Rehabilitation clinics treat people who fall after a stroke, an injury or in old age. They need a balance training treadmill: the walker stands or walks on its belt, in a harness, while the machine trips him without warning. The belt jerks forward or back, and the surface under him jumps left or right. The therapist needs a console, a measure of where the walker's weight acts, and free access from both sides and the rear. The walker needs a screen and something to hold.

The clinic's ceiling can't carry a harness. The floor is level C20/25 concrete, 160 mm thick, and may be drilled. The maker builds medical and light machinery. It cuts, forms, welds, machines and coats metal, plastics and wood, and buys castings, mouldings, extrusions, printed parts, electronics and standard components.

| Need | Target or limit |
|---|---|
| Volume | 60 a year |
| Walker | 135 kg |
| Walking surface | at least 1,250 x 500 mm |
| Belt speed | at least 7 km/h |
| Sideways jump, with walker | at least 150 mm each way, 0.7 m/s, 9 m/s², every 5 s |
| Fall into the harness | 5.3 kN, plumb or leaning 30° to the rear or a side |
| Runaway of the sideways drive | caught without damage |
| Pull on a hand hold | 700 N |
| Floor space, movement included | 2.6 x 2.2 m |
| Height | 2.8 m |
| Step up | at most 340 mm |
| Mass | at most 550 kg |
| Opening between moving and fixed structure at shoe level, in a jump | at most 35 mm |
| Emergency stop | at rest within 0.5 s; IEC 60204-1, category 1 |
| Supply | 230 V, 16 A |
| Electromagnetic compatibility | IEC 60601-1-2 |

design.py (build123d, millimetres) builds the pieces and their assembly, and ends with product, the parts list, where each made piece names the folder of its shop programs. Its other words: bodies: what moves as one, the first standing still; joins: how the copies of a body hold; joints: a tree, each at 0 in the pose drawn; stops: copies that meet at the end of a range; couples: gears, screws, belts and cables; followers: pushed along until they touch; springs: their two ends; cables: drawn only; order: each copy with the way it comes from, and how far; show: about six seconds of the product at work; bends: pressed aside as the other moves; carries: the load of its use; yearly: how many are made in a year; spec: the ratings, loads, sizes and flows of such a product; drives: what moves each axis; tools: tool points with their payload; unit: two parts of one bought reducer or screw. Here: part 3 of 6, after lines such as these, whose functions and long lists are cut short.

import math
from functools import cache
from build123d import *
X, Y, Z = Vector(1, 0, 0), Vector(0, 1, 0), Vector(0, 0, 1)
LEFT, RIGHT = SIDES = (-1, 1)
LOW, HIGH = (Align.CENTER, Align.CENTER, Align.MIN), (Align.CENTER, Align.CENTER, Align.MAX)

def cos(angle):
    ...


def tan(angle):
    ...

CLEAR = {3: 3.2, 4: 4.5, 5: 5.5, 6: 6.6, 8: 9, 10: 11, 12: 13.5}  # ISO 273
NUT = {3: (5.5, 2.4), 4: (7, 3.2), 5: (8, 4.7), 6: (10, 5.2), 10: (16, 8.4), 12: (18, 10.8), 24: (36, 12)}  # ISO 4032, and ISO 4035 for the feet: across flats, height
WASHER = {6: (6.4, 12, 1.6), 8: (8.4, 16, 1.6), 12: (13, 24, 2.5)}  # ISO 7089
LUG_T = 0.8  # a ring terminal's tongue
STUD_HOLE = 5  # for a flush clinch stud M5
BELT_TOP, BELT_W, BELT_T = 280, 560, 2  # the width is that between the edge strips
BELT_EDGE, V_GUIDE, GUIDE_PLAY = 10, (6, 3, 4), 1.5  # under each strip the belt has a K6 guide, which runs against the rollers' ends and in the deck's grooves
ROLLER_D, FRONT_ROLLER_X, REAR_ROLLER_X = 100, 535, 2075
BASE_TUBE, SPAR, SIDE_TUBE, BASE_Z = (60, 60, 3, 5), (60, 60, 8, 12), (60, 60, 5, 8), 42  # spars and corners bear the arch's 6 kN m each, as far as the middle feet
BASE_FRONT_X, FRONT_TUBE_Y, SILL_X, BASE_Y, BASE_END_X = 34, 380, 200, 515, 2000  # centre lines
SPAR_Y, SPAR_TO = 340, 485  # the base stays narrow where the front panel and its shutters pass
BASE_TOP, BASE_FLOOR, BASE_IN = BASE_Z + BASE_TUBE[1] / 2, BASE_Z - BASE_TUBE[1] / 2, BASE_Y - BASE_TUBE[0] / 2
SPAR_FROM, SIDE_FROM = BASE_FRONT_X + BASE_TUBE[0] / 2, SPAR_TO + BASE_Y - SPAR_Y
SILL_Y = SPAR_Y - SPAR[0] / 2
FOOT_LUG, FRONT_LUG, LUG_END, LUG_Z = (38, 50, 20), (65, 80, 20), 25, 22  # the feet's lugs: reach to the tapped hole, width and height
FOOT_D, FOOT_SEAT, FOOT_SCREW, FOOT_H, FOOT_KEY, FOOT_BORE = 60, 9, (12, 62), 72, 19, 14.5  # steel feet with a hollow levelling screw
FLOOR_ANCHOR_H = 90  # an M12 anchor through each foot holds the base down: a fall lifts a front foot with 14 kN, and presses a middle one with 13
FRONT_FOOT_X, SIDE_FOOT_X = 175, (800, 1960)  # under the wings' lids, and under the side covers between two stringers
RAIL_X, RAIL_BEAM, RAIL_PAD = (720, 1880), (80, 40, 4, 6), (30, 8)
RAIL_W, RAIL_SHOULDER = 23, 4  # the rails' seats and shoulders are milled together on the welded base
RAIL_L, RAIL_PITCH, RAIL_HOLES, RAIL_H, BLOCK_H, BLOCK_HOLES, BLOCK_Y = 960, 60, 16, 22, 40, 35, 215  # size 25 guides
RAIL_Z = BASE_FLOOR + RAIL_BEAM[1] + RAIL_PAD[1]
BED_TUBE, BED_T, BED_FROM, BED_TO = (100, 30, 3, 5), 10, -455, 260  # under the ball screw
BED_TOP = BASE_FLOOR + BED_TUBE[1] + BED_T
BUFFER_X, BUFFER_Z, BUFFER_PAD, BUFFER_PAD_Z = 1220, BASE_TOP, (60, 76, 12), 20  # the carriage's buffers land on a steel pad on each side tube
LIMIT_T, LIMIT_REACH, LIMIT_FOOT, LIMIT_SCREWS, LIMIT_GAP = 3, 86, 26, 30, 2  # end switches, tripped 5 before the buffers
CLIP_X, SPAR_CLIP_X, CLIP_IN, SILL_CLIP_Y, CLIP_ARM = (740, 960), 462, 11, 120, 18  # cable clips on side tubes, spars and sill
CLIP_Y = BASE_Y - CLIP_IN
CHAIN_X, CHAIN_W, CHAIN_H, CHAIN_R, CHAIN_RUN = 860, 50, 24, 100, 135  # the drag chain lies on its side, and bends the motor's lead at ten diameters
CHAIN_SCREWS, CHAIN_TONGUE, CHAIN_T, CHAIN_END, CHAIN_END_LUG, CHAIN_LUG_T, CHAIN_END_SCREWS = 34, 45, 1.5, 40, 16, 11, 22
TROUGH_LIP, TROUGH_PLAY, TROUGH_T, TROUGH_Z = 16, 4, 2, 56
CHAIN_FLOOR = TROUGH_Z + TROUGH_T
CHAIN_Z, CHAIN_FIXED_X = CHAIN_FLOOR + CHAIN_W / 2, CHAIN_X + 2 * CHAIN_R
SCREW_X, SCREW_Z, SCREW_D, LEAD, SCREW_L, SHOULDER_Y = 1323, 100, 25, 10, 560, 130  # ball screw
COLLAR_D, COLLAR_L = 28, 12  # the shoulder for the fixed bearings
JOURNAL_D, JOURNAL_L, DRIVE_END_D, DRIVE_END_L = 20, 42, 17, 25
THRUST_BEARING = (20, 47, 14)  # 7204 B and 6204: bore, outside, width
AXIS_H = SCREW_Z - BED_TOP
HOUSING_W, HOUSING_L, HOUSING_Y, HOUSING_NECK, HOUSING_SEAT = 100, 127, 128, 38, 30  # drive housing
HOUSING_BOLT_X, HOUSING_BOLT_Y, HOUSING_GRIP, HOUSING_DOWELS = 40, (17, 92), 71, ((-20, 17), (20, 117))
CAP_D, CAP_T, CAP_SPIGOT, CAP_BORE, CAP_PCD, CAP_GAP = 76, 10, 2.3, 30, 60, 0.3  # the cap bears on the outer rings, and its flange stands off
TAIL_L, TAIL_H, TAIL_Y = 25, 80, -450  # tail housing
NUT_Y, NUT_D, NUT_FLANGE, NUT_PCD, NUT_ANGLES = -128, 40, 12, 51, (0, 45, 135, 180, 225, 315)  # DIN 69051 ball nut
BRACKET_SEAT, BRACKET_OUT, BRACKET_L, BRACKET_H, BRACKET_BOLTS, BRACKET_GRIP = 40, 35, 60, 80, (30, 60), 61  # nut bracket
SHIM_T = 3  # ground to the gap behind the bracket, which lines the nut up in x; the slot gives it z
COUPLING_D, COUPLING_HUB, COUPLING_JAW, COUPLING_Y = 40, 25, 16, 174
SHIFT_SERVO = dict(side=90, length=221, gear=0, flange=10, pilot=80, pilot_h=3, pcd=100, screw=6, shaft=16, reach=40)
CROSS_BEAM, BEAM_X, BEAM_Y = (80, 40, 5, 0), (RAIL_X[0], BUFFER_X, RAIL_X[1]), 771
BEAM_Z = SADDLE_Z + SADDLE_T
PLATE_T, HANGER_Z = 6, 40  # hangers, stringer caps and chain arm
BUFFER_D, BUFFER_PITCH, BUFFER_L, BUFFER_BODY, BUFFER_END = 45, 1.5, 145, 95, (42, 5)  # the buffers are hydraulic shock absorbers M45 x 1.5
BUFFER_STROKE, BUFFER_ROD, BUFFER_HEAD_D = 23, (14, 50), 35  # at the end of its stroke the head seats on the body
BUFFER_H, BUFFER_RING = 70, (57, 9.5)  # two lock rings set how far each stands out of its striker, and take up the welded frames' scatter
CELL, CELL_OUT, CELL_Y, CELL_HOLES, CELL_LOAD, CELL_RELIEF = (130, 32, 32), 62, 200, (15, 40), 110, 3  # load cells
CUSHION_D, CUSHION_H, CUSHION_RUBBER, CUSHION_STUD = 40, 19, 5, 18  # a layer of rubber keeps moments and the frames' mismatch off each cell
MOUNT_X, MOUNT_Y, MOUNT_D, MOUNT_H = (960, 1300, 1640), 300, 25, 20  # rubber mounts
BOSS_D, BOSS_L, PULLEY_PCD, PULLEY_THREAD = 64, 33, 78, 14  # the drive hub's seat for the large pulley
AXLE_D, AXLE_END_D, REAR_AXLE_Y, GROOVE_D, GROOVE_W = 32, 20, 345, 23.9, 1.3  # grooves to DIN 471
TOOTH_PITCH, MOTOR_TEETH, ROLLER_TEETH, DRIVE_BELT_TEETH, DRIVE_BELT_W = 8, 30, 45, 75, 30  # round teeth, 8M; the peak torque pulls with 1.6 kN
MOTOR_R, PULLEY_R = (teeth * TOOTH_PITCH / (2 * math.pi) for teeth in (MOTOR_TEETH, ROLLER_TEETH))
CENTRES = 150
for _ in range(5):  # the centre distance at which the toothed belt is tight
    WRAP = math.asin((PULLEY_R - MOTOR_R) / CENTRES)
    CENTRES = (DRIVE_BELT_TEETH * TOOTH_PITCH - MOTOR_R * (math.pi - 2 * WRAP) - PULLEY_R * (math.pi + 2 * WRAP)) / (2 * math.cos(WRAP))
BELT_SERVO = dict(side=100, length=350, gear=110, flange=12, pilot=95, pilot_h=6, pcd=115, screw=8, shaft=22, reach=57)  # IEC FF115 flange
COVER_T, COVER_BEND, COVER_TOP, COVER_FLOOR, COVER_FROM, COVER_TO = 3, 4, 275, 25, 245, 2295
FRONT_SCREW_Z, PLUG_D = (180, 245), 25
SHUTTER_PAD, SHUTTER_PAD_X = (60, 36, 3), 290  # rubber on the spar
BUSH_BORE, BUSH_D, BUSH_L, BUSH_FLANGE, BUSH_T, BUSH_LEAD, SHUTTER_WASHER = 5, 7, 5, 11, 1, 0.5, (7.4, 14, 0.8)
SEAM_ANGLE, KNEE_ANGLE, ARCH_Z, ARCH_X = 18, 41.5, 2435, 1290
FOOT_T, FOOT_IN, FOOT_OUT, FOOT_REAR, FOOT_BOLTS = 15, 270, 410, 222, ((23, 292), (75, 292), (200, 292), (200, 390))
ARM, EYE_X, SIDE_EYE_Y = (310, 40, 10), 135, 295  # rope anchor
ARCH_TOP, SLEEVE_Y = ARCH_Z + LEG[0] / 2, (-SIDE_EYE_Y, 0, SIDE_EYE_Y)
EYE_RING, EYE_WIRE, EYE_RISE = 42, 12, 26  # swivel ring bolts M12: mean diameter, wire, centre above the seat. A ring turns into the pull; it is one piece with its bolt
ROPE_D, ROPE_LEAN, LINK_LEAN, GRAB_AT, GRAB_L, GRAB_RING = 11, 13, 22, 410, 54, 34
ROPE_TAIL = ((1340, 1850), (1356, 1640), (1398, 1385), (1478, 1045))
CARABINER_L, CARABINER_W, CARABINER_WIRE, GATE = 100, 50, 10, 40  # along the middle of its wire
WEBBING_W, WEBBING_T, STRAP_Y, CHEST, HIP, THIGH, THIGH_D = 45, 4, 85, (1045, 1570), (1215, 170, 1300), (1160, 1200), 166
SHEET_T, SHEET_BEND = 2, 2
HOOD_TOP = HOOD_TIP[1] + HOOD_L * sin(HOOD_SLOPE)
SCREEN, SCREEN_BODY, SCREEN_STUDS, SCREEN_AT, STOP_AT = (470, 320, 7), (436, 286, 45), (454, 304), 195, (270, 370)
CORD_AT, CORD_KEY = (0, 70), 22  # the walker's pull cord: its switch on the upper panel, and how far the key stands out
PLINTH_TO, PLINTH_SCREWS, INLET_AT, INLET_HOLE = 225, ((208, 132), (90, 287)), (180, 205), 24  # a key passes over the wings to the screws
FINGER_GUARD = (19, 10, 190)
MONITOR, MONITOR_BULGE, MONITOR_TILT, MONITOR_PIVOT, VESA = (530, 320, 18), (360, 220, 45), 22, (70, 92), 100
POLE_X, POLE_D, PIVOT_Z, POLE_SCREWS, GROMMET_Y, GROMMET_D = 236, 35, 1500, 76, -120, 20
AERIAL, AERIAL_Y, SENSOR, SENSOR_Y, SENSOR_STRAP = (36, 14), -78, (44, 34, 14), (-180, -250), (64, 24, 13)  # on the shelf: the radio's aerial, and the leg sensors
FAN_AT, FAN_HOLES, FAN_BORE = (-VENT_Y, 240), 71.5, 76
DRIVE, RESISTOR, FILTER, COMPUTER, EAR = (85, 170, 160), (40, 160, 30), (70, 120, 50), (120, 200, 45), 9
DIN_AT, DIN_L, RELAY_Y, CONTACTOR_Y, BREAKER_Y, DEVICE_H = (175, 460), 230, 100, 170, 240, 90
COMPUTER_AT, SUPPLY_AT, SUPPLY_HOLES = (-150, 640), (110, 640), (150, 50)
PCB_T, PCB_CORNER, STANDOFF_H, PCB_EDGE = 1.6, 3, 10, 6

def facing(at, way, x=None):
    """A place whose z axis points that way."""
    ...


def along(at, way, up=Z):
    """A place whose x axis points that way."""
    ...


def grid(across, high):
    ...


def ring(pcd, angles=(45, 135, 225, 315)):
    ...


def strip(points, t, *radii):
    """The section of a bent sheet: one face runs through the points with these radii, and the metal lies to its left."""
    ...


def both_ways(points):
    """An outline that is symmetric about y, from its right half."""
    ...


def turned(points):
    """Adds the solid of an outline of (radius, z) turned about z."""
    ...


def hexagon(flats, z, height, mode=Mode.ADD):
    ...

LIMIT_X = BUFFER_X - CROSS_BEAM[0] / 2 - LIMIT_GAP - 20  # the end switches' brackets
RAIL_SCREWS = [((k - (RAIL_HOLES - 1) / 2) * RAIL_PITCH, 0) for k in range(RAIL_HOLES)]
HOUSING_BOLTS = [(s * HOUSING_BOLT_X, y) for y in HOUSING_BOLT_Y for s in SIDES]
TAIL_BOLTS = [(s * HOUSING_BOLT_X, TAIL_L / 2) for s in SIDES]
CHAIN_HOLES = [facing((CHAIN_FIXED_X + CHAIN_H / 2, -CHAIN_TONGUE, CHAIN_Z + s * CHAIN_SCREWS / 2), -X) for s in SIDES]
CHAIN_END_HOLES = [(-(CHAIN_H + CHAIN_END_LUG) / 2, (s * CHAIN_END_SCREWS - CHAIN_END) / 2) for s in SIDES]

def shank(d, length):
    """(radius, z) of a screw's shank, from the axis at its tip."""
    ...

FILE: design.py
@cache
def make_nut(d, flats=0, high=0, collar=0):
    flats, high = (flats, high) if flats else NUT[d]
    corner, edge = flats / 2 / cos(30) + 0.01, min(0.07 * flats, high / 4)
    with BuildPart() as nut:
        turned([(d / 2, 0), (flats / 2 - 0.01, 0), (corner, edge), (corner, high - edge), (flats / 2 - 0.01, high), (d / 2, high)])
        hexagon(flats, 0, high, Mode.INTERSECT)
        if collar:  # holds the nylon insert
            turned([(d / 2, high), (0.47 * flats, high), (0.4 * flats, high + collar), (d / 2, high + collar)])
    return nut.part


@cache
def make_washer(bore, outside, high):
    with BuildPart() as washer:
        Cylinder(outside / 2, high, align=LOW)
        Hole(bore / 2)
    return washer.part


@cache
def make_clinch_stud(length):
    with BuildPart() as stud:
        turned([(r, -z) for r, z in shank(5, length)] + [(STUD_HOLE / 2, 0), (0, 0)])
    return stud.part


@cache
def make_shutter_bush():
    """From its flange's underside."""
    with BuildPart() as bush:
        with Locations((0, 0, BUSH_T - BUSH_L)):
            Cylinder(BUSH_D / 2, BUSH_L, align=LOW)
        chamfer(bush.edges().filter_by(GeomType.CIRCLE).sort_by(Axis.Z)[0], BUSH_LEAD, BUSH_LEAD * tan(30), reference=bush.faces().filter_by(GeomType.CYLINDER)[0])
        Cylinder(BUSH_FLANGE / 2, BUSH_T, align=LOW)
        Hole(BUSH_BORE / 2)
        rims = bush.edges().filter_by(GeomType.CIRCLE).group_by(Axis.Z)[-1].sort_by(SortBy.RADIUS)
        chamfer(rims[0], 0.3 * BUSH_T)
        fillet(rims[-1], 0.2 * BUSH_T)
    return bush.part


@cache
def make_dowel():
    with BuildPart() as dowel:
        Cylinder(3, 16, align=LOW)
        chamfer(dowel.edges().filter_by(GeomType.CIRCLE), 0.6)
    return dowel.part


@cache
def make_standoff():
    with BuildPart() as standoff:
        turned([*shank(3, 6), (1.5, 0), (0, 0)])
        hexagon(5.5, 0, STANDOFF_H)
        with Locations((0, 0, STANDOFF_H)):
            Hole(3 / 2, 6)
    return standoff.part

@cache
def make_circlip(groove, lug, wide, gap):
    inner, across = groove / 2, gap / 2 + 2
    with BuildPart() as clip:
        with BuildSketch():
            with Locations((0, 0.2 * wide)):
                Circle(inner + 0.8 * wide)
            with Locations((-across, -0.6 * inner), (across, -0.6 * inner)):
                Rectangle(4, inner + lug, align=(Align.CENTER, Align.MAX))
            Circle(inner + lug, mode=Mode.INTERSECT)
            Circle(inner, mode=Mode.SUBTRACT)
            Rectangle(gap, inner + 2 * lug, align=(Align.CENTER, Align.MAX), mode=Mode.SUBTRACT)
            with Locations(*[(s * across, -math.sqrt((inner + lug - 2) ** 2 - across**2)) for s in SIDES]):
                Circle(1, mode=Mode.SUBTRACT)
        extrude(amount=1.2)
    return clip.part


KEY, KEY_AT = (40, 6, 6), 34  # DIN 6885 A, and its middle from the belt motor's flange


@cache
def make_key():
    with BuildPart() as key:
        with BuildSketch(Plane.YZ.offset(BELT_SERVO["shaft"] / 2 - 3.5)):
            SlotOverall(*KEY[:2], rotation=90)
        extrude(amount=KEY[2])
    return key.part


@cache
def make_eye(length):
    with BuildPart() as eye:
        with Locations(Location((0, 0, EYE_RISE), (90, 0, 0))):
            Torus(EYE_RING / 2, EYE_WIRE / 2)
        Cylinder(15, 5, align=HIGH, mode=Mode.SUBTRACT)
        turned([*shank(12, length), (6, 0), (15, 0), (15, 4.5), (3.4, 10), (0, 10)])
    return eye.part


# Bought: guides, bearings and drives

def rail_section(play):
    w, waist, h = RAIL_W / 2 + play, 8.3 + play, RAIL_H
    return both_ways([(w, -play), (w, 0.45 * h), (waist, 0.58 * h), (waist, 0.68 * h), (w, 0.8 * h), (w, 0.95 * h + play), (w - 0.05 * h, h + play)])


@cache
def make_rail():
    with BuildPart() as rail:
        with BuildSketch(Plane.YZ):
            Polygon(*rail_section(0), align=None)
        extrude(amount=RAIL_L / 2, both=True)
        with Locations((0, 0, RAIL_H)):
            with GridLocations(RAIL_PITCH, 0, RAIL_HOLES, 1):
                CounterBoreHole(7 / 2, 11 / 2, 9)
    return rail.part


@cache
def make_guide_block():
    with BuildPart() as block:
        with Locations((0, 0, 5.5)):
            Box(58, 48, BLOCK_H - 5.5, align=LOW)
            Box(84, 46.5, BLOCK_H - 7, align=LOW)  # end caps with their wipers
        with BuildSketch(Plane.YZ):
            Polygon(*rail_section(0.15), align=None)
        extrude(amount=42, both=True, mode=Mode.SUBTRACT)
        with Locations(*[(x, y, BLOCK_H) for x, y in grid(BLOCK_HOLES, BLOCK_HOLES)]):
            Hole(6 / 2, 8)
    return block.part


@cache
def make_ball_screw():
    """From the shoulder at the fixed bearings; the ball thread is at its major diameter."""
    r, j, end, tail = SCREW_D / 2, JOURNAL_D / 2, -JOURNAL_L - DRIVE_END_L, SCREW_L + THRUST_BEARING[2]
    with BuildPart() as screw:
        turned([(0, end), (DRIVE_END_D / 2 - 0.5, end), (DRIVE_END_D / 2, end + 0.5), (DRIVE_END_D / 2, -JOURNAL_L), (j, -JOURNAL_L), (j, 0),
                (COLLAR_D / 2, 0), (COLLAR_D / 2, COLLAR_L), (r, COLLAR_L), (r, SCREW_L), (j, SCREW_L),
                (j, tail), (j - 0.5, tail), (j - 0.5, tail + GROOVE_W), (j, tail + GROOVE_W), (j, tail + 3.5), (j - 0.5, tail + 4), (0, tail + 4)])
    return screw.part


@cache
def make_ball_nut():
    with BuildPart() as nut:
        Cylinder(62 / 2, NUT_FLANGE, align=HIGH)
        Box(62, 48, NUT_FLANGE, align=HIGH, mode=Mode.INTERSECT)
        turned([(0, 0), (NUT_D / 2 - 0.01, 0), (NUT_D / 2 - 0.01, 72), (NUT_D / 2 - 1, 73), (0, 73)])
        with Locations(*ring(NUT_PCD, NUT_ANGLES)):
            Hole(CLEAR[6] / 2)
        Hole(SCREW_D / 2)
    return nut.part


@cache
def make_bearing_ring(size, outer):
    bore, outside, width = size
    race = bore + 0.32 * (outside - bore)
    with BuildPart() as race_ring:
        Cylinder((outside if outer else race) / 2, width, align=LOW)
        if outer:
            chamfer(race_ring.edges().filter_by(GeomType.CIRCLE), 0.3)
        Hole((race + 0.4 if outer else bore) / 2)
    return race_ring.part


@cache
def make_bearing_nut():
    with BuildPart() as nut:
        turned([(JOURNAL_D / 2, 0), (14, 0), (16, 2), (16, 13), (JOURNAL_D / 2, 13)])
        with Locations((0, 0, 13)):
            with PolarLocations(16, 4):
                Box(4, 4, 14, mode=Mode.SUBTRACT)
    return nut.part


def jaws(start, wide, count, inner, high, z):
    """Adds the claws of a coupling's hub, or the arms of its spider."""
    with BuildSketch(Plane.XY.offset(z)) as claws:
        for k in range(count):
            Polygon((0, 0), *ring(2 * COUPLING_D, (start + 360 * k / count, start + wide + 360 * k / count)), align=None)
        Circle(COUPLING_D / 2, mode=Mode.INTERSECT)
        Circle(inner, mode=Mode.SUBTRACT)
    extrude(claws.sketch, amount=high)


@cache
def make_coupling_hub(bore):
    """Its clamp screw draws the slit shut on the shaft."""
    with BuildPart() as hub:
        Cylinder(COUPLING_D / 2, COUPLING_HUB, align=LOW)
        jaws(10, 40, 3, 12, COUPLING_JAW - 1, COUPLING_HUB)
        Hole(bore / 2)
        Box(COUPLING_D / 2, 1.5, 14, align=(Align.MIN, Align.CENTER, Align.MIN), mode=Mode.SUBTRACT)
        with Locations(facing((14, 6, 7), Y)):
            Cylinder(4.5, 14, align=LOW, mode=Mode.SUBTRACT)
            Cylinder(4.2, 5, align=LOW)
            Hole(2, 0.5)
    return hub.part


@cache
def make_coupling_spider():
    with BuildPart() as spider:
        with Locations((0, 0, COUPLING_HUB)):
            Cylinder(11.9, COUPLING_JAW, align=LOW)
        jaws(-10, 20, 6, 10, COUPLING_JAW, COUPLING_HUB)
        Hole(9)
    return spider.part


def servo_plugs(servo):
    """Where the power and the encoder cable leave a servo motor, toward -z."""
    return [Vector(servo["side"] / 2 + 15, y, back - servo["length"]) for y, back in ((20, 60), (-20, 20))]


def servo_case(servo):
    side, length, front = servo["side"], servo["length"], servo["flange"] + servo["gear"]
    with BuildPart() as case:
        with BuildSketch():
            RectangleRounded(side, side, 6)
        extrude(amount=-servo["flange"])
        Cylinder(side / 2 - 2, front, align=HIGH)  # the gearhead, if it has one
        with BuildSketch(Plane.XY.offset(-front)):
            Rectangle(side, side)
            Rectangle(servo["pcd"] - 2.2 * servo["screw"], servo["pcd"] - 2.2 * servo["screw"], rotation=45, mode=Mode.INTERSECT)
        extrude(amount=front + 30 - length)
        with Locations((0, 0, -length)):  # the encoder's cover
            Cylinder(side / 2 - 3, 30, align=LOW)
        fillet(case.edges().group_by(Axis.Z)[0], 5)
        Cylinder(servo["pilot"] / 2 - 0.01, servo["pilot_h"], align=LOW)
        for plug in servo_plugs(servo):
            with Locations(plug):
                Cylinder(12, 50, align=LOW)
                with Locations((-10, 0, 38)):
                    Box(20, 22, 22)
        with Locations(*ring(servo["pcd"])):
            Hole(CLEAR[servo["screw"]] / 2, servo["flange"])
        Hole(servo["shaft"] / 2 + 0.05, 40)
    return case.part


@cache
def make_shift_motor():
    return servo_case(SHIFT_SERVO)


@cache
def make_belt_motor():
    return servo_case(BELT_SERVO)


def servo_shaft(servo):
    r = servo["shaft"] / 2
    turned([(0, -39.95), (r, -39.95), (r, servo["reach"] - 0.5), (r - 0.5, servo["reach"]), (0, servo["reach"])])


@cache
def make_shift_rotor():
    with BuildPart() as rotor:
        servo_shaft(SHIFT_SERVO)
    return rotor.part


@cache
def make_belt_rotor():
    with BuildPart() as rotor:
        servo_shaft(BELT_SERVO)
        with Locations((0, 0, KEY_AT)):
            add(make_key(), mode=Mode.SUBTRACT)
    return rotor.part


PITCH_LINE, GROOVE_DEPTH, GROOVE_MOUTH, GROOVE_WAIST = 0.686, 3.45, 2.65, (2.4, 1.2)  # 8M: above the pulley's tips and below them; half widths, the second with its depth


def pulley_teeth(teeth, width):
    r = teeth * TOOTH_PITCH / (2 * math.pi) - PITCH_LINE
    waist = r - GROOVE_WAIST[1]
    mouth, floor = math.degrees(GROOVE_MOUTH / r), math.degrees(GROOVE_WAIST[0] / waist)
    edges = []
    for k in range(teeth):
        turn = 360 * k / teeth
        lip, flank, root, other, land, tip, following = (ring(2 * d, [turn + a])[0] for d, a in (
            (r, -mouth), (waist, -floor), (r - GROOVE_DEPTH, 0), (waist, floor), (r, mouth), (r, 180 / teeth), (r, 360 / teeth - mouth)))
        edges += [Edge.make_line(lip, flank), Edge.make_three_point_arc(flank, root, other), Edge.make_line(other, land), Edge.make_three_point_arc(land, tip, following)]
    extrude(Pos(0, 0, -width / 2) * Face(Wire(edges)), amount=width, dir=Z)


PULLEY_HUB, PULLEY_SET = (45, 28), 23  # the small pulley's hub and its set screw, from the belt's middle


@cache
def make_motor_pulley():
    face, r = DRIVE_BELT_W + 2, BELT_SERVO["shaft"] / 2
    with BuildPart() as pulley:
        pulley_teeth(MOTOR_TEETH, face)
        with Locations(*[(0, 0, s * (face / 2 + 0.75)) for s in SIDES]):
            Cylinder(MOTOR_R + 3.3, 1.5)
        with Locations((0, 0, -PULLEY_HUB[1])):
            Cylinder(PULLEY_HUB[0] / 2, PULLEY_HUB[1] - face / 2 - 1.5, align=LOW)
        Hole(r)
        Box(r + 2.8, KEY[1], 80, align=(Align.MIN, Align.CENTER, Align.CENTER), mode=Mode.SUBTRACT)
        with Locations(facing((0, PULLEY_HUB[0] / 2, -PULLEY_SET), Y)):
            Hole(5 / 2, PULLEY_HUB[0] / 2 - r + 2)
    return pulley.part


PULLEY_GRIP = 23


@cache
def make_roller_pulley():
    with BuildPart() as pulley:
        pulley_teeth(ROLLER_TEETH, BOSS_L)
        Hole(BOSS_D / 2 + 0.02)
        with Locations(*[(x, y, BOSS_L / 2) for x, y in ring(PULLEY_PCD)]):
            CounterBoreHole(CLEAR[6] / 2, 11 / 2, BOSS_L - PULLEY_GRIP)
    return pulley.part


BELT_RUN = CENTRES * math.cos(WRAP)  # the toothed belt's straight runs


def on_drive_belt(s, out):
    """The point s along the toothed belt, from where its run on +y leaves the small pulley, and out from its pitch line."""
    big = PULLEY_R * (math.pi + 2 * WRAP)
    if s < BELT_RUN:
        return s * math.cos(WRAP) - (MOTOR_R + out) * math.sin(WRAP), s * math.sin(WRAP) + (MOTOR_R + out) * math.cos(WRAP)
    if s < BELT_RUN + big:
        turn = math.pi / 2 + WRAP - (s - BELT_RUN) / PULLEY_R
        return CENTRES + (PULLEY_R + out) * math.cos(turn), (PULLEY_R + out) * math.sin(turn)
    if s < 2 * BELT_RUN + big:
        x, y = on_drive_belt(2 * BELT_RUN + big - s - 1e-9, out)
        return x, -y
    turn = -WRAP - math.pi / 2 - (s - 2 * BELT_RUN - big) / MOTOR_R
    return (MOTOR_R + out) * math.cos(turn), (MOTOR_R + out) * math.sin(turn)


@cache
def make_drive_belt():
    tooth, back = both_ways([(-2.8, 0), (-2.2, 1.6), (-0.95, 3.05)]), 1.55
    inside = [on_drive_belt((k + 0.5) * TOOTH_PITCH + u, -PITCH_LINE - depth) for k in range(DRIVE_BELT_TEETH) for u, depth in tooth]
    (x1, y1), (x2, y2) = on_drive_belt(0, back), on_drive_belt(BELT_RUN, back)
    with BuildPart() as belt:
        with BuildSketch():
            with BuildLine():
                Line((x1, y1), (x2, y2))
                ThreePointArc((x2, y2), (CENTRES + PULLEY_R + back, 0), (x2, -y2))
                Line((x2, -y2), (x1, -y1))
                ThreePointArc((x1, -y1), (-MOTOR_R - back, 0), (x1, y1))
            make_face()
            Polygon(*inside[::-1], align=None, mode=Mode.SUBTRACT)
        extrude(amount=DRIVE_BELT_W / 2, both=True)
    return belt.part


@cache
def make_running_belt():
    (base, tip, high), r, edge = V_GUIDE, ROLLER_D / 2, BELT_W / 2 + BELT_EDGE
    guide, half = BELT_W / 2 + GUIDE_PLAY + base / 2, (REAR_ROLLER_X - FRONT_ROLLER_X) / 2
    with BuildPart() as belt:
        with BuildSketch(Plane.YZ.offset(half)) as cut:
            Polygon(*both_ways([(guide - base / 2, r), (guide - tip / 2, r - high), (guide + tip / 2, r - high), (guide + base / 2, r), (edge, r), (edge, r + BELT_T)]), align=None)
        extrude(cut.sketch, amount=2 * half, dir=-X)
        revolve(cut.sketch, Axis((half, 0, 0), Y), 180)
        add(belt.part.rotate(Axis.Y, 180))
    return belt.part


@cache
def make_load_cell():
    length, wide, high = CELL
    with BuildPart() as cell:
        Box(*CELL, align=(Align.MIN, Align.CENTER, Align.MIN))
        with Locations((length, 0)):  # the free end stands clear of the saddle
            Box(2 * (length - CELL_HOLES[1] - 15), wide, 2 * CELL_RELIEF, mode=Mode.SUBTRACT)
        with Locations(*[facing((78, s * wide / 2, 17), Y) for s in SIDES]):  # the gauges' pockets
            Hole(10, 6)
        with Locations(*[(x, 0) for x in CELL_HOLES]):
            Hole(CLEAR[8] / 2)
        with Locations((CELL_LOAD, 0, high)):
            Hole(10 / 2, 22)
    return cell.part


@cache
def make_drag_chain():
    """From the outer face of its fixed end: a band that bends, with two cheeks and a bar on each link."""
    middle, link, in_bend = CHAIN_H / 2 + CHAIN_R, 22.5, 12
    with BuildPart() as chain:
        with BuildSketch(Plane.YZ):
            with Locations((0, middle)):
                SlotCenterToCenter(2 * CHAIN_RUN, 2 * middle)
                SlotCenterToCenter(2 * CHAIN_RUN, 2 * (middle - CHAIN_T), mode=Mode.SUBTRACT)
                Rectangle(2 * CHAIN_RUN, 3 * middle, align=(Align.MAX, Align.CENTER), mode=Mode.SUBTRACT)
            Rectangle(CHAIN_TONGUE + 30, CHAIN_T, align=(Align.MAX, Align.MIN))
        extrude(amount=CHAIN_W / 2, both=True)
        links = ([Pos(0, link * (k + 0.5), middle) * Rot(turn, 0, 0) for k in range(round(CHAIN_RUN / link)) for turn in (0, 180)]
                 + [Pos(0, CHAIN_RUN, middle) * Rot(180 * (k + 0.5) / in_bend, 0, 0) for k in range(in_bend)])
        with Locations(*[at * Pos(0, 0, 1 - middle) for at in links]):
            with GridLocations(CHAIN_W - CHAIN_T, 0, 2, 1):
                Box(CHAIN_T, link - 3, CHAIN_H - 1, align=LOW)
            with Locations((0, 0, CHAIN_H - 1)):
                Box(CHAIN_W, link - 10, CHAIN_T, align=HIGH)
        with Locations(*[(s * CHAIN_SCREWS / 2, -CHAIN_TONGUE) for s in SIDES]):
            Hole(CLEAR[3] / 2, CHAIN_T + 1)
        with Locations((0, -CHAIN_TONGUE - 30)):  # the comb that the cables are tied to
            with GridLocations(10, 0, 4, 1):
                Box(4, 36, 3 * CHAIN_T, mode=Mode.SUBTRACT)
    return chain.part


@cache
def make_chain_end():
    """From its upper cheek, whose lug is screwed to the arm."""
    high = BEAM_Z - CHAIN_FLOOR - 1
    with BuildPart() as end:
        with Locations((0, -CHAIN_END / 2)):
            Box(CHAIN_H, CHAIN_END, high, align=HIGH)
            with Locations((0, 0, CHAIN_T - high)):
                Box(CHAIN_H - 2 * CHAIN_T, CHAIN_END, CHAIN_W - 2 * CHAIN_T - 1, align=LOW, mode=Mode.SUBTRACT)
            with Locations((-(CHAIN_H + CHAIN_END_LUG) / 2, 0)):
                Box(CHAIN_END_LUG, CHAIN_END, CHAIN_LUG_T, align=HIGH)
        with Locations(*CHAIN_END_HOLES):
            Hole(5 / 2, CHAIN_LUG_T)
    return end.part


# Bought: feet, rubber and plastic fittings

FOOT_CUP = [(FOOT_BORE / 2, FOOT_SEAT - 2), (15, FOOT_SEAT)]


@cache
def make_foot_stud():
    low, high = FOOT_SCREW
    with BuildPart() as stud:
        turned([*FOOT_CUP, (15, low), (24 / 2, low), (24 / 2, high - 0.8), (24 / 2 - 0.8, high), (FOOT_BORE / 2, high)])
        hexagon(FOOT_KEY, high, FOOT_H - high)
        Hole(FOOT_BORE / 2)
    return stud.part


@cache
def make_foot_base():
    with BuildPart() as base:
        turned([(FOOT_BORE / 2, 0), (FOOT_D / 2, 0), (FOOT_D / 2, 5), (18, FOOT_SEAT), *FOOT_CUP[::-1]])
    return base.part


@cache
def make_floor_anchor():
    with BuildPart() as rod:  # drilled through its foot once that is level, and bonded 110 deep; what is under the floor is left out
        turned([(r, -z) for r, z in shank(12, FLOOR_ANCHOR_H)] + [(12 / 2, 0), (0, 0)])
    return rod.part


@cache
def make_shutter_pad():
    with BuildPart() as pad:
        Box(*SHUTTER_PAD, align=LOW)
    return pad.part


@cache
def make_studded_plate(d, thread, stud):
    with BuildPart() as plate:
        turned([*shank(thread, stud), (thread / 2, 0), (d / 2 - 0.3, 0), (d / 2 - 0.3, 2), (0, 2)])
    return plate.part


@cache
def make_buffer():
    """The shock absorber's threaded body, from the face that its rod leaves."""
    (end_d, end_l), (rod_d, rod_l) = BUFFER_END, BUFFER_ROD
    with BuildPart() as body:
        Cylinder(end_d / 2, BUFFER_BODY, align=HIGH)
        with Locations((0, 0, -end_l)):
            Cylinder(BUFFER_D / 2, BUFFER_BODY - 2 * end_l, align=HIGH)
        chamfer(body.edges().filter_by(GeomType.CIRCLE).group_by(SortBy.RADIUS)[-1], 1)
        Hole(rod_d / 2 + 0.05, rod_l + 1)
    return body.part


@cache
def make_buffer_rod():
    """Run out, over the body's face. The return spring lies in the head"""
    rod_d, rod_l = BUFFER_ROD
    with BuildPart() as rod:
        with Locations((0, 0, BUFFER_STROKE)):
            Cylinder(BUFFER_HEAD_D / 2, BUFFER_L - BUFFER_BODY - BUFFER_STROKE, align=LOW)
            Cylinder(rod_d / 2, rod_l, align=HIGH)
        chamfer(rod.edges().group_by(Axis.Z)[-1], 1)
    return rod.part


@cache
def make_buffer_ring():
    d, high = BUFFER_RING
    with BuildPart() as lock_ring:
        with BuildSketch():
            Circle(d / 2)
            with PolarLocations(d / 2, 4):  # for a hook spanner
                Rectangle(5, 6, mode=Mode.SUBTRACT)
            Circle(BUFFER_D / 2, mode=Mode.SUBTRACT)
        extrude(amount=high)
    return lock_ring.part


@cache
def make_mount_rubber():
    with BuildPart() as rubber:
        turned([(0, 2), (MOUNT_D / 2, 2), (MOUNT_D / 2, MOUNT_H - 2), (4.7, MOUNT_H - 2), (4.7, MOUNT_H - 7), (0, MOUNT_H - 7)])
    return rubber.part


@cache
def make_mount_top():
    top = MOUNT_H
    with BuildPart() as plate:
        turned([(0, top - 7), (4.68, top - 7), (4.68, top - 2), (MOUNT_D / 2 - 0.3, top - 2), (MOUNT_D / 2 - 0.3, top), (3, top), (3, top - 6), (0, top - 6)])
    return plate.part


@cache
def make_cushion_rubber():
    with BuildPart() as rubber:
        with Locations((0, 0, 2)):
            Cylinder(CUSHION_D / 2, CUSHION_RUBBER, align=LOW)
    return rubber.part


@cache
def make_cushion_top():
    with BuildPart() as top:
        turned([(5, 2 + CUSHION_RUBBER), (CUSHION_D / 2 - 0.3, 2 + CUSHION_RUBBER), (CUSHION_D / 2 - 0.3, CUSHION_H), (5, CUSHION_H)])
    return top.part


@cache
def make_tube_plug():
    w, h, wall, r = SIDE_TUBE
    with BuildPart() as plug:
        with BuildSketch():
            RectangleRounded(w, h, r)
        extrude(amount=5)
        fillet(plug.edges().group_by(Axis.Z)[-1], 2)
        with BuildSketch():
            RectangleRounded(w - 2 * wall, h - 2 * wall, r - wall)
            Rectangle(w - 2 * wall - 4, h - 2 * wall - 4, mode=Mode.SUBTRACT)
        extrude(amount=-17)
    return plug.part


@cache
def make_hole_plug():
    r = PLUG_D / 2 - 0.05
    with BuildPart() as plug:
        turned([(0, 1.5), (r + 2, 1.2), (r + 2.5, 0), (r, 0), (r, -COVER_T), (r + 0.5, -COVER_T - 0.8), (r - 0.5, -9.5), (r - 1.3, -9.5), (r - 1.3, 0), (0, 0)])
        with Locations((0, 0, -0.8)):
            with PolarLocations(r, 6):
                Box(6, 2.3, 10, align=HIGH, mode=Mode.SUBTRACT)
    return plug.part


@cache
def make_grommet():
    r, bore = GROMMET_D / 2 - 0.05, GROMMET_D / 2 - 1.5
    with BuildPart() as grommet:
        turned([(bore + 0.5, 1.5), (r + 1.5, 1.5), (r + 2, 0), (r, 0), (r, -SHEET_T), (r + 0.4, -SHEET_T - 0.7), (r - 0.5, -10), (bore, -10), (bore, 1)])
        with Locations((0, 0, -0.8)):
            with PolarLocations(r, 6):
                Box(6, 1.5, 10, align=HIGH, mode=Mode.SUBTRACT)
    return grommet.part


CLIP_D, CLIP_T = 20, 1.4


@cache
def make_cable_clip():
    with BuildPart() as clip:
        with BuildSketch(Plane.XZ):
            Rectangle(CLIP_ARM + 6, 2 * CLIP_T, align=Align.MIN)
            with Locations((0, CLIP_D / 2 + CLIP_T)):
                Circle(CLIP_D / 2 + CLIP_T)
                Circle(CLIP_D / 2, mode=Mode.SUBTRACT)
        extrude(amount=6, both=True)
        with Locations((CLIP_ARM, 0)):
            Hole(5.3 / 2)
    return clip.part


@cache
def make_finger_guard():
    """Narrows the gap before the platform to 1, and touches nothing that moves."""
    with BuildPart() as seal:
        Box(*FINGER_GUARD, align=(Align.MIN, Align.CENTER, Align.MIN))
        fillet(seal.edges().filter_by(Axis.Z).group_by(Axis.X)[-1], 3)
    return seal.part


# Bought: switches, screens and electrics

@cache
def make_limit_switch():
    with BuildPart() as switch:
        turned([(0, -30), (4, -30), (6, -27), (6, 19.5), (5.5, 20), (0, 20)])
    return switch.part


@cache
def make_panel_barrel(bore, catch=0):
    """Collar and threaded barrel of a 22 mm button or switch; a catch widens the bore behind a lip."""
    with BuildPart() as barrel:
        turned([(0, -13), (11, -13), (11, 0), (14.75, 0), (14.75, 9.5), (13.25, 11), (bore / 2, 11), (bore / 2, 3), (0, 3)])
        if catch:
            with Locations((0, 0, 3)):
                Cylinder(bore / 2 + catch, 3, align=LOW, mode=Mode.SUBTRACT)
    return barrel.part


@cache
def make_ring_nut(d):
    with BuildPart() as nut:
        with BuildSketch():
            Circle(d / 2 + 3.5)
            with PolarLocations(d / 2 + 3.5, 12):
                Circle(1.4, mode=Mode.SUBTRACT)
            Circle(d / 2, mode=Mode.SUBTRACT)
        extrude(amount=6)
    return nut.part


CONTACTS_DEEP, CONTACTS_HIGH = 47, 38


@cache
def make_contacts(wide):
    with BuildPart() as contacts:
        with Locations((0, 0, -13)):
            Box(29.5, 29.5, 6, align=HIGH)
        with Locations((0, 0, -19)):
            Box(wide, CONTACTS_HIGH, CONTACTS_DEEP - 19, align=HIGH)
        with Locations(*[(x, y, -CONTACTS_DEEP) for x, y in grid(wide / 2, 28)]):  # terminal screws
            Hole(3, 3)
    return contacts.part


@cache
def make_stop_head():
    with BuildPart() as head:
        with Locations((0, 0, 20)):
            Cylinder(20, 19, align=LOW)
        fillet(head.edges().group_by(Axis.Z)[-1], 9)
        with Locations((0, 0, 8)):
            Cylinder(9, 12, align=LOW)
    return head.part


@cache
def make_reset_button():
    with BuildPart() as button:
        with Locations((0, 0, 7)):
            Cylinder(9, 8, align=LOW)
        fillet(button.edges().group_by(Axis.Z)[-1], 1)
    return button.part


@cache
def make_cord_key():
    """Its bead snaps behind the barrel's lip; the neck over it is slim, so that a slanting tug draws it too."""
    with BuildPart() as key:
        turned([(0, 3), (8.5, 3), (9.6, 4.2), (9.6, 5.2), (9.05, 6), (8, 7), (8, 11.1), (12, 11.1), (12, CORD_KEY - 2), (10, CORD_KEY), (0, CORD_KEY)])
    return key.part


@cache
def make_switch_knob():
    with BuildPart() as knob:
        turned([(0, 3.05), (9, 3.05), (9, 11.1), (14.5, 11.1), (14.5, 15), (0, 15)])
        with BuildSketch(Plane.XY.offset(15)):
            SlotOverall(34, 8, rotation=90)
        extrude(amount=14)
        fillet(knob.edges().group_by(Axis.Z)[-1], 1)
    return knob.part


@cache
def make_aerial():
    with BuildPart() as puck:
        Cylinder(AERIAL[0] / 2, AERIAL[1], align=LOW)
        fillet(puck.edges().group_by(Axis.Z)[-1], 6)
    return puck.part


@cache
def make_leg_sensor():
    length, wide, high = SENSOR_STRAP
    with BuildPart() as sensor:
        with BuildSketch(Plane.XZ):
            with Locations((0, high / 2)):
                SlotOverall(length, high)
                SlotOverall(length - 6, high - 6, mode=Mode.SUBTRACT)
        extrude(amount=wide / 2, both=True)
        with BuildSketch(Plane.XY.offset(high - 1)):
            RectangleRounded(*SENSOR[:2], 8)
        extrude(amount=SENSOR[2])
        fillet(sensor.edges().group_by(Axis.Z)[-1], 3)
    return sensor.part


INLET_DEEP = 30


@cache
def make_mains_inlet():
    r = INLET_HOLE / 2
    with BuildPart() as inlet:
        turned([(0, -INLET_DEEP), (r - 2, -INLET_DEEP), (r - 2, -14), (r, -14), (r, 0), (r + 4, 0), (r + 3, 4), (r - 3, 4), (r - 3, -10), (4, -10), (4, 0), (0, 0)])
    return inlet.part


@cache
def make_touchscreen():
    with BuildPart() as screen:
        with BuildSketch():
            RectangleRounded(*SCREEN[:2], 8)
        extrude(amount=SCREEN[2])
        chamfer(screen.edges().group_by(Axis.Z)[-1], 2)
        with Locations((0, 0, SCREEN[2])):
            Box(SCREEN[0] - 56, SCREEN[1] - 60, 2, mode=Mode.SUBTRACT)
        Box(*SCREEN_BODY, align=HIGH)
        with Locations(*grid(*SCREEN_STUDS)):
            Cylinder(4 / 2, 10, align=HIGH)
    return screen.part


@cache
def make_display(wide, high):
    """With room round its edge, in a window of that size."""
    with BuildPart() as glass:
        Box(wide - 3, high - 3, 1, align=HIGH)
    return glass.part


@cache
def make_monitor():
    """About the middle of its face."""
    w, h, t = MONITOR
    with BuildPart() as monitor:
        with BuildSketch():
            RectangleRounded(w, h, 6)
        extrude(amount=-t)
        with BuildSketch(Plane.XY.offset(-t)):
            RectangleRounded(*MONITOR_BULGE[:2], 20)
        extrude(amount=t - MONITOR_BULGE[2])
        fillet(monitor.edges().group_by(Axis.Z)[0], 10)
        Box(w - 36, h - 40, 2, mode=Mode.SUBTRACT)
        with Locations(*[(side * 120, 40, -MONITOR_BULGE[2]) for side in SIDES]):  # vents
            with GridLocations(0, 8, 1, 10):
                Box(70, 3, 4, mode=Mode.SUBTRACT)
        with Locations(*[(x, y, -MONITOR_BULGE[2]) for x, y in grid(VESA, VESA)]):  # VESA 100
            Hole(4 / 2, 8)
    return monitor.part


PIVOT_W, PIVOT_D, VESA_T = 36, 30, 3


@cache
def make_monitor_pole():
    high = PIVOT_Z - HOOD_TOP
    with BuildPart() as pole:
        with BuildSketch():
            RectangleRounded(50, POLE_SCREWS + 24, 10)
            with Locations(*[(0, s * POLE_SCREWS / 2) for s in SIDES]):
                Circle(CLEAR[5] / 2, mode=Mode.SUBTRACT)
        extrude(amount=5)
        Cylinder(POLE_D / 2, high, align=LOW)
        with Locations(facing((0, 0, high), Y)):
            Cylinder(POLE_D / 2 + 1, PIVOT_W)
            Hole(4)
    return pole.part


@cache
def make_tilt_head():
    """VESA plate, ears and pin of the stand's friction hinge, about the middle of the monitor's face."""
    drop, back = MONITOR_PIVOT
    seat = MONITOR_BULGE[2]
    with BuildPart() as head:
        with BuildSketch(Plane.XY.offset(-seat)):
            RectangleRounded(VESA + 20, VESA + 20, 8)
            with Locations(*grid(VESA, VESA)):
                Circle(CLEAR[4] / 2, mode=Mode.SUBTRACT)
        extrude(amount=-VESA_T)
        with BuildSketch(*[Plane.YZ.offset(s * (PIVOT_W / 2 + 2)) for s in SIDES]):
            Polygon((-drop + 15, -seat - 1), (20, -seat - 1), (-drop + 5, -back - 10), (-drop - 8, -back + 6), align=None)
            with Locations((-drop, -back)):
                Circle(PIVOT_D / 2)
        extrude(amount=2, both=True)
        with Locations(facing((0, -drop, -back), X)):
            Cylinder(3.97, PIVOT_W + 16)
    return head.part


def cased(size):
    """Adds the case of a unit on the tray, with an ear at each end."""
    Box(*size, align=LOW)
    Box(size[0], size[1] + 4 * EAR, 3, align=LOW)
    with Locations(*[(0, s * (size[1] / 2 + EAR)) for s in SIDES]):
        Hole(CLEAR[4] / 2)


DRIVE_PLUG = 4  # the terminals stand out of a drive's top and bottom


@cache
def make_servo_drive():
    w, h, deep = DRIVE
    with BuildPart() as drive:
        cased(DRIVE)
        with Locations(*[(w / 2, 0, z) for z in range(12, deep - 30, 10)]):  # the heat sink's fins
            Box(30, h, 6, mode=Mode.SUBTRACT)
        with Locations(*[(0, s * h / 2, 100) for s in SIDES]):
            Box(40, 2 * DRIVE_PLUG, 100)
        with Locations((0, 50, deep)):  # display
            Box(50, 22, 2, mode=Mode.SUBTRACT)
    return drive.part


@cache
def make_braking_resistor():
    with BuildPart() as resistor:
        cased(RESISTOR)
        with Locations((0, 0, RESISTOR[2])):
            with GridLocations(7, 0, 5, 1):
                Box(3, RESISTOR[1], 6, mode=Mode.SUBTRACT)
    return resistor.part


@cache
def make_mains_filter():
    with BuildPart() as case:
        cased(FILTER)
        fillet(case.edges().group_by(Axis.Z)[-1], 3)
    return case.part


@cache
def make_computer():
    with BuildPart() as case:
        cased(COMPUTER)
        with Locations((0, 0, COMPUTER[2])):
            with GridLocations(0, 10, 1, 18):
                Box(COMPUTER[0], 5, 14, mode=Mode.SUBTRACT)
    return case.part


SUPPLY, SUPPLY_STEP, SUPPLY_TERMINALS = (215, 115, 30), 17, 19


@cache
def make_power_supply():
    length, wide, high = SUPPLY
    with BuildPart() as supply:
        Box(*SUPPLY, align=LOW)
        with Locations((length / 2, 0, SUPPLY_TERMINALS)):
            Box(2 * SUPPLY_STEP, wide, high, align=LOW, mode=Mode.SUBTRACT)
        with Locations((-SUPPLY_STEP / 2, 0, high)):
            with GridLocations(14, 0, 13, 1):
                Box(5, 90, 2, mode=Mode.SUBTRACT)
        with Locations(*grid(*SUPPLY_HOLES)):
            Hole(4 / 2, 5)
    return supply.part


@cache
def make_din_rail():
    with BuildPart() as rail:  # IEC 60715 TH 35 x 7.5
        with BuildSketch(Plane.YZ):
            Polygon(*both_ways([(13.5, 0), (13.5, 6.5), (17.5, 6.5), (17.5, 7.5), (12.5, 7.5), (12.5, 1)]), align=None)
        extrude(amount=DIN_L / 2, both=True)
        with GridLocations(DIN_L - 20, 0, 2, 1):
            Hole(CLEAR[4] / 2)
    return rail.part


@cache
def make_din_device(wide, deep):
    with BuildPart() as device:
        with BuildSketch(Plane.YZ):
            Polygon(*both_ways([(17.6, 7.5), (17.6, 6.4), (16.9, 6.4), (18.5, 3), (DEVICE_H / 2, 3), (DEVICE_H / 2, deep - 12), (22.5, deep - 12), (22.5, deep)]), align=None)
        extrude(amount=wide / 2, both=True)
        with Locations(*[(x, y, deep - 12) for x, y in grid(wide / 2, DEVICE_H - 18)]):  # terminal screws
            Hole(3, 4)
    return device.part


@cache
def make_fan_frame():
    with BuildPart() as frame:
        with BuildSketch(Plane.XY, Plane.XY.offset(21)):
            RectangleRounded(80, 80, 3.5)
        extrude(amount=4)
        Cylinder(39.8, 25, align=LOW)
        Hole(FAN_BORE / 2)
        Cylinder(17.5, 3, align=LOW)
        with PolarLocations(27.5, 4):
            Box(23, 4, 3, align=LOW)
        with Locations(*grid(FAN_HOLES, FAN_HOLES)):
            Cylinder(4, 25, align=LOW)
            Hole(4.3 / 2)
        Cylinder(1.5, 15, align=LOW)
    return frame.part


@cache
def make_fan_rotor():
    with BuildPart() as rotor:
        with Locations((0, 0, 14)):
            Cylinder(17.5, 21)
            with PolarLocations(26, 7):
                Box(19, 22, 1.2, rotation=(40, 0, 0))
        Hole(1.55, 15.05)
    return rotor.part


TERMINAL_REACH = 18


@cache
def make_ring_terminal():
    with BuildPart() as terminal:
        Cylinder(4.75, LUG_T, align=LOW)
        Box(8, 3.4, LUG_T, align=(Align.MIN, Align.CENTER, Align.MIN))
        with Locations(facing((TERMINAL_REACH, 0, 2.5), X)):
            Cylinder(2.45, 11, align=HIGH)
        Hole(5.3 / 2)
    return terminal.part


# Bought: tether and harness. The tether hangs from the rear eye's wire, along -z of its places.

TETHER = Location((ARCH_X + EYE_X, 0, ARCH_TOP - EYE_RISE - EYE_RING / 2), (0, ROPE_LEAN, 0))
HOOKED = (EYE_WIRE + CARABINER_WIRE) / 2
GRAB_EYE = TETHER * Pos(-GRAB_RING / 2 - ROPE_D - 1, 0, -GRAB_AT - GRAB_L - 10)  # the middle of its ring
LINK = Location(GRAB_EYE.position, (0, LINK_LEAN, 0)) * Pos(0, 0, CARABINER_WIRE - GRAB_RING / 2)  # the lower carabiner's top


@cache
def make_carabiner():
    """From the middle of its wire at the top; the gate is toward -x."""
    r, ends = CARABINER_W / 2, (-CARABINER_W / 2, CARABINER_W / 2 - CARABINER_L)
    with BuildPart() as link:
        with BuildLine(Plane.XZ) as path:
            upper, lower = CenterArc((0, ends[0]), r, 0, 180), CenterArc((0, ends[1]), r, 180, 180)
            Line(lower @ 1, upper @ 0)
            Line(upper @ 1, (-r, (GATE - CARABINER_L) / 2))
            Line(lower @ 0, (-r, (-GATE - CARABINER_L) / 2))
        with BuildSketch(Plane.XY.offset((GATE - CARABINER_L) / 2)):
            with Locations((-r, 0)):
                Circle(CARABINER_WIRE / 2)
        sweep(path=path.line)
    return link.part


@cache
def make_carabiner_gate():
    with BuildPart() as gate:
        with Locations((-CARABINER_W / 2, 0, -CARABINER_L / 2)):
            Cylinder(8.5, GATE)  # with its screw sleeve
        chamfer(gate.edges().filter_by(GeomType.CIRCLE), 2)
    return gate.part

THIMBLE, D_RING = (11, 2.5), (24, 4)  # radius of the ring and of its wire


def hanging(carabiner, size):
    """The middle of a ring that hangs in a carabiner."""
    return carabiner * Pos(0, 0, CARABINER_WIRE / 2 + size[1] - size[0] - CARABINER_L)


CARABINERS = [TETHER * Pos(0, 0, HOOKED), LINK * Rot(0, 0, 90)]
ROPE_EYE, HARNESS_RING = hanging(CARABINERS[0], THIMBLE), hanging(CARABINERS[1], D_RING)


@cache
def make_ring(size):
    with BuildPart() as eye:
        Torus(*size, rotation=(0, 90, 0))
    return eye.part


@cache
def make_rope():
    """From the eye that it hangs on, with a sewn loop at each end."""
    r, inside = ROPE_D / 2, TETHER.inverse()
    loop, top = sum(THIMBLE) + r - 0.5, (inside * ROPE_EYE).position.Z
    tail = [(inside * Pos(x, 0, z)).position for x, z in ROPE_TAIL]
    with BuildPart() as rope:
        with BuildLine() as path:
            straight = Line((0, 0, top - loop), (0, 0, -GRAB_AT - GRAB_L - 30))
            free = Spline(straight @ 1, *tail, tangents=(-Z, tail[-1] - tail[-2]))
        with BuildSketch(Plane.XY.offset(top - loop)):
            Circle(r)
        sweep(path=path.line)
        for at in (facing((0, 0, top), -Z, X), facing(tail[-1] + free % 1 * (loop + 10), -(free % 1), Y)):
            with Locations(at):
                Torus(loop, r, rotation=(0, 90, 0))
                with Locations((0, 0, loop - 2)):  # the sleeve over the stitching
                    Cylinder(r + 4, 80, align=LOW)
    return rope.part


@cache
def make_rope_grab():
    """Its cam grips the rope; the carabiner hangs in its ring."""
    with BuildPart() as grab:
        with BuildSketch(Plane.XZ):
            with Locations((-10, -GRAB_AT - GRAB_L / 2)):
                RectangleRounded(48, GRAB_L, 12)
        extrude(amount=12, both=True)
        with Locations(TETHER.inverse() * GRAB_EYE * Rot(90, 0, 0)):
            Torus(GRAB_RING / 2, CARABINER_WIRE / 2)
        with Locations((0, 0, -GRAB_AT)):
            Hole(ROPE_D / 2 - 0.2, GRAB_L + 1)
    return grab.part


def webbing(a, b, across):
    """Adds a strap from a to b that lies flat toward across."""
    a, b = Vector(a), Vector(b)
    way = (b - a).normalized()
    with BuildSketch(Plane((a + b) / 2, way, across - way * across.dot(way))) as strap:
        SlotCenterToCenter((b - a).length, WEBBING_W - 2)
    extrude(strap.sketch, amount=WEBBING_T / 2 + 0.5, both=True)


@cache
def make_harness():
    (front, chest), (hip_x, hip_y, hip_z) = CHEST, HIP
    back, _, nape = (HARNESS_RING * Pos(0, 0, -D_RING[0])).position
    blade = (back + 45, chest + 90)
    with BuildPart() as harness:
        with BuildSketch(*[Plane.XZ.offset(side * STRAP_Y) for side in SIDES]):  # over the shoulders
            add(strip([blade, (back, nape + 5), (front + 105, nape + 25), (front + 45, chest + 150), (front, chest - 30)], WEBBING_T, 50, 60, 200))
        extrude(amount=WEBBING_W / 2, both=True)
        with BuildSketch(Plane.XY.offset(THIGH[1])):  # round the thighs
            with Locations(*[(THIGH[0], side * (hip_y + 3 - THIGH_D / 2)) for side in SIDES]):
                Circle(THIGH_D / 2)
                Circle(THIGH_D / 2 - 2 * WEBBING_T, mode=Mode.SUBTRACT)
        extrude(amount=WEBBING_W / 2, both=True)
        with Locations(facing((back, 0, nape), Y)):  # the roll that holds the ring, between the shoulder straps
            Cylinder(11, 2 * STRAP_Y + WEBBING_W + 4)
        webbing((front + 9, -STRAP_Y, chest), (front + 9, STRAP_Y, chest), X)
        with Locations((front + 2, 0, chest)):  # chest buckle
            Box(22, 70, 56)
        for side in SIDES:
            hip = (hip_x, side * hip_y, hip_z)
            webbing((front + 6, side * STRAP_Y, chest - 15), hip, side * Y)
            webbing((blade[0] - 5, side * STRAP_Y, blade[1] + 10), hip, side * Y + X)
            for x in (THIGH[0] - 25, THIGH[0] + 35):
                webbing(hip, (x, side * (hip_y - 6), THIGH[1]), side * Y)
        with Locations(HARNESS_RING):
            add(make_ring(D_RING), mode=Mode.SUBTRACT)
    return harness.part


# Where the copies stand

def raised(places, by):
    return [at * Pos(0, 0, by) for at in places]


def flipped(places, by=0):
    """On the other face of something that is so thick."""
    return [at * Pos(0, 0, -by) * Rot(180, 0, 0) for at in places]


def spread(at, points, z=0):
    return [at * Pos(x, y, z) for x, y in points]


def upright(y):
    """A flat piece in the plane of x and z."""
    return facing((0, y, 0), -Y, X)


AT = {}

# Base
AT["Front tube"] = [along((BASE_FRONT_X, -FRONT_TUBE_Y, BASE_Z), Y)]
AT["Spar"] = [along((SPAR_FROM, side * SPAR_Y, BASE_Z), X, side * Z) for side in SIDES]
AT["Corner tube"] = [along((SPAR_TO, side * SPAR_Y, BASE_Z), X + side * Y, side * Z) for side in SIDES]
AT["Side tube"] = [along((SIDE_FROM, side * BASE_Y, BASE_Z), X, side * Z) for side in SIDES]
AT["Sill"] = [along((SILL_X, -SILL_Y, BASE_Z), Y)]
AT["Rail beam"] = [along((x, -BASE_IN, BASE_FLOOR + RAIL_BEAM[1] / 2), Y) for x in RAIL_X]
AT["Rail pad"] = AT["Rail"] = [along((x, 0, RAIL_Z), Y) for x in RAIL_X]
AT["Bed tube"] = [along((SCREW_X, -BASE_IN, BASE_FLOOR + BED_TUBE[1] / 2), Y)]
AT["Bed plate"] = [Pos(SCREW_X, 0, BED_TOP)]
AT["Trough"] = [Pos()]
AT["Leg pad"] = [along((0, 0, BASE_TOP + FOOT_T / 2), X, side * Z) for side in SIDES]
LUG_MIDDLE, SPAR_OUT = LUG_Z + FOOT_LUG[2] / 2, SPAR_Y + SPAR[0] / 2
AT["Front lug"] = [along((FRONT_FOOT_X, side * (SPAR_OUT + FRONT_LUG[0]), LUG_MIDDLE), side * Y) for side in SIDES]
AT["Foot lug"] = [along((x, side * (BASE_IN - FOOT_LUG[0]), LUG_MIDDLE), -side * Y) for x in SIDE_FOOT_X for side in SIDES]
AT["Foot stud"] = AT["Foot base"] = AT["Floor anchor"] = raised(AT["Front lug"] + AT["Foot lug"], -LUG_MIDDLE)
AT["Foot nut"], AT["Floor washer"], AT["Floor nut"] = (raised(AT["Foot stud"], z) for z in (LUG_Z + FOOT_LUG[2], FOOT_H, FOOT_H + WASHER[12][2]))
AT["Shutter pad"] = [facing((SHUTTER_PAD_X, side * SPAR_OUT, BASE_Z), side * Y, X) for side in SIDES]
AT["Tube plug"] = [facing((BASE_END_X, side * BASE_Y, BASE_Z), X, Y) for side in SIDES]
AT["Rail screw"] = [screw for at in AT["Rail"] for screw in spread(at, RAIL_SCREWS, RAIL_H - 9)]
AT["Guide block"] = [at * Pos(side * BLOCK_Y, 0) for at in AT["Rail"] for side in SIDES]
BUFFER_Y = BASE_IN - BUFFER_PAD[2]
AT["Buffer pad"] = [facing((BUFFER_X, side * BUFFER_Y, BUFFER_PAD_Z + BUFFER_PAD[1] / 2), -side * Y, X) for side in SIDES]
AT["Limit bracket"] = [along((LIMIT_X, side * BASE_IN, BASE_Z), X, -side * Z) for side in SIDES]
AT["Limit switch"] = [at * facing((0, LIMIT_REACH, 0), X) for at in AT["Limit bracket"]]
AT["Limit nut"] = AT["Limit switch"] + flipped(AT["Limit switch"], LIMIT_T)
AT["Limit screw"] = [at * facing((-LIMIT_FOOT, LIMIT_T, s * LIMIT_SCREWS / 2), Y) for at in AT["Limit bracket"] for s in SIDES]
AT["Cable clip"] = [along((x, side * y, BASE_TOP), side * Y) for side in SIDES for x, y in [(SILL_X, SILL_CLIP_Y), (SPAR_CLIP_X, SPAR_Y - CLIP_IN), *[(x, CLIP_Y) for x in CLIP_X]]]
AT["Clip screw"] = [at * Pos(CLIP_ARM, 0, 2 * CLIP_T) for at in AT["Cable clip"]]
AT["Drag chain"] = [facing((CHAIN_FIXED_X + CHAIN_H / 2, 0, CHAIN_Z), -X, Z)]
AT["Chain end"] = AT["Chain arm"] = [Pos(CHAIN_X, 0, BEAM_Z)]
AT["Chain screw"], AT["Chain nut"] = raised(CHAIN_HOLES, CHAIN_T), flipped(CHAIN_HOLES, TROUGH_T)
AT["Chain arm screw"] = spread(AT["Chain end"][0], CHAIN_END_HOLES, PLATE_T)

# Shift drive
HOUSING, TAIL, BRACKET = (Pos(SCREW_X, y, SCREW_Z) for y in (HOUSING_Y, TAIL_Y, NUT_Y))


def on_screw(y, way=Y):
    return facing((SCREW_X, y, SCREW_Z), way, X)


AT["Drive housing"], AT["Tail housing"], AT["Nut bracket"] = [HOUSING], [TAIL], [BRACKET]
AT["Ball screw"], AT["Ball nut"], AT["Bearing cap"] = [on_screw(SHOULDER_Y, -Y)], [on_screw(NUT_Y, -Y)], [on_screw(HOUSING_Y - CAP_GAP)]
AT["Thrust bearing inner"] = AT["Thrust bearing outer"] = [on_screw(SHOULDER_Y + k * THRUST_BEARING[2]) for k in range(2)]
AT["Bearing nut"] = [on_screw(SHOULDER_Y + 2 * THRUST_BEARING[2])]
AT["Tail bearing inner"] = AT["Tail bearing outer"] = [on_screw(SHOULDER_Y - SCREW_L, -Y)]
AT["Tail circlip"] = raised(AT["Tail bearing inner"], THRUST_BEARING[2])
AT["Screw hub"] = AT["Coupling spider"] = [on_screw(COUPLING_Y)]
AT["Motor hub"] = [on_screw(COUPLING_Y + 2 * COUPLING_HUB + COUPLING_JAW, -Y)]
AT["Shift motor"] = AT["Shift rotor"] = [on_screw(HOUSING_Y + HOUSING_L, -Y)]
AT["Shift motor screw"] = flipped(spread(AT["Shift motor"][0], ring(SHIFT_SERVO["pcd"])), SHIFT_SERVO["flange"])
AT["Cap screw"] = flipped(spread(AT["Bearing cap"][0], ring(CAP_PCD)), CAP_T)
AT["Nut screw"] = flipped(spread(AT["Ball nut"][0], ring(NUT_PCD, NUT_ANGLES)), NUT_FLANGE)
AT["Housing screw"] = spread(HOUSING, HOUSING_BOLTS, HOUSING_GRIP - AXIS_H) + spread(TAIL, TAIL_BOLTS, HOUSING_GRIP - AXIS_H)
AT["Dowel"] = spread(HOUSING, HOUSING_DOWELS, -AXIS_H - 8)
AT["Nut pad"] = AT["Nut shim"] = [BRACKET * facing((-BRACKET_SEAT - SHIM_T, -BRACKET_L / 2, 0), X, Y)]
AT["Bracket screw"] = spread(AT["Nut pad"][0], grid(*BRACKET_BOLTS), SHIM_T + BRACKET_GRIP)

# Carriage
AT["Cross beam"] = [along((x, -BEAM_Y, BEAM_Z + CROSS_BEAM[1] / 2), Y) for x in BEAM_X]
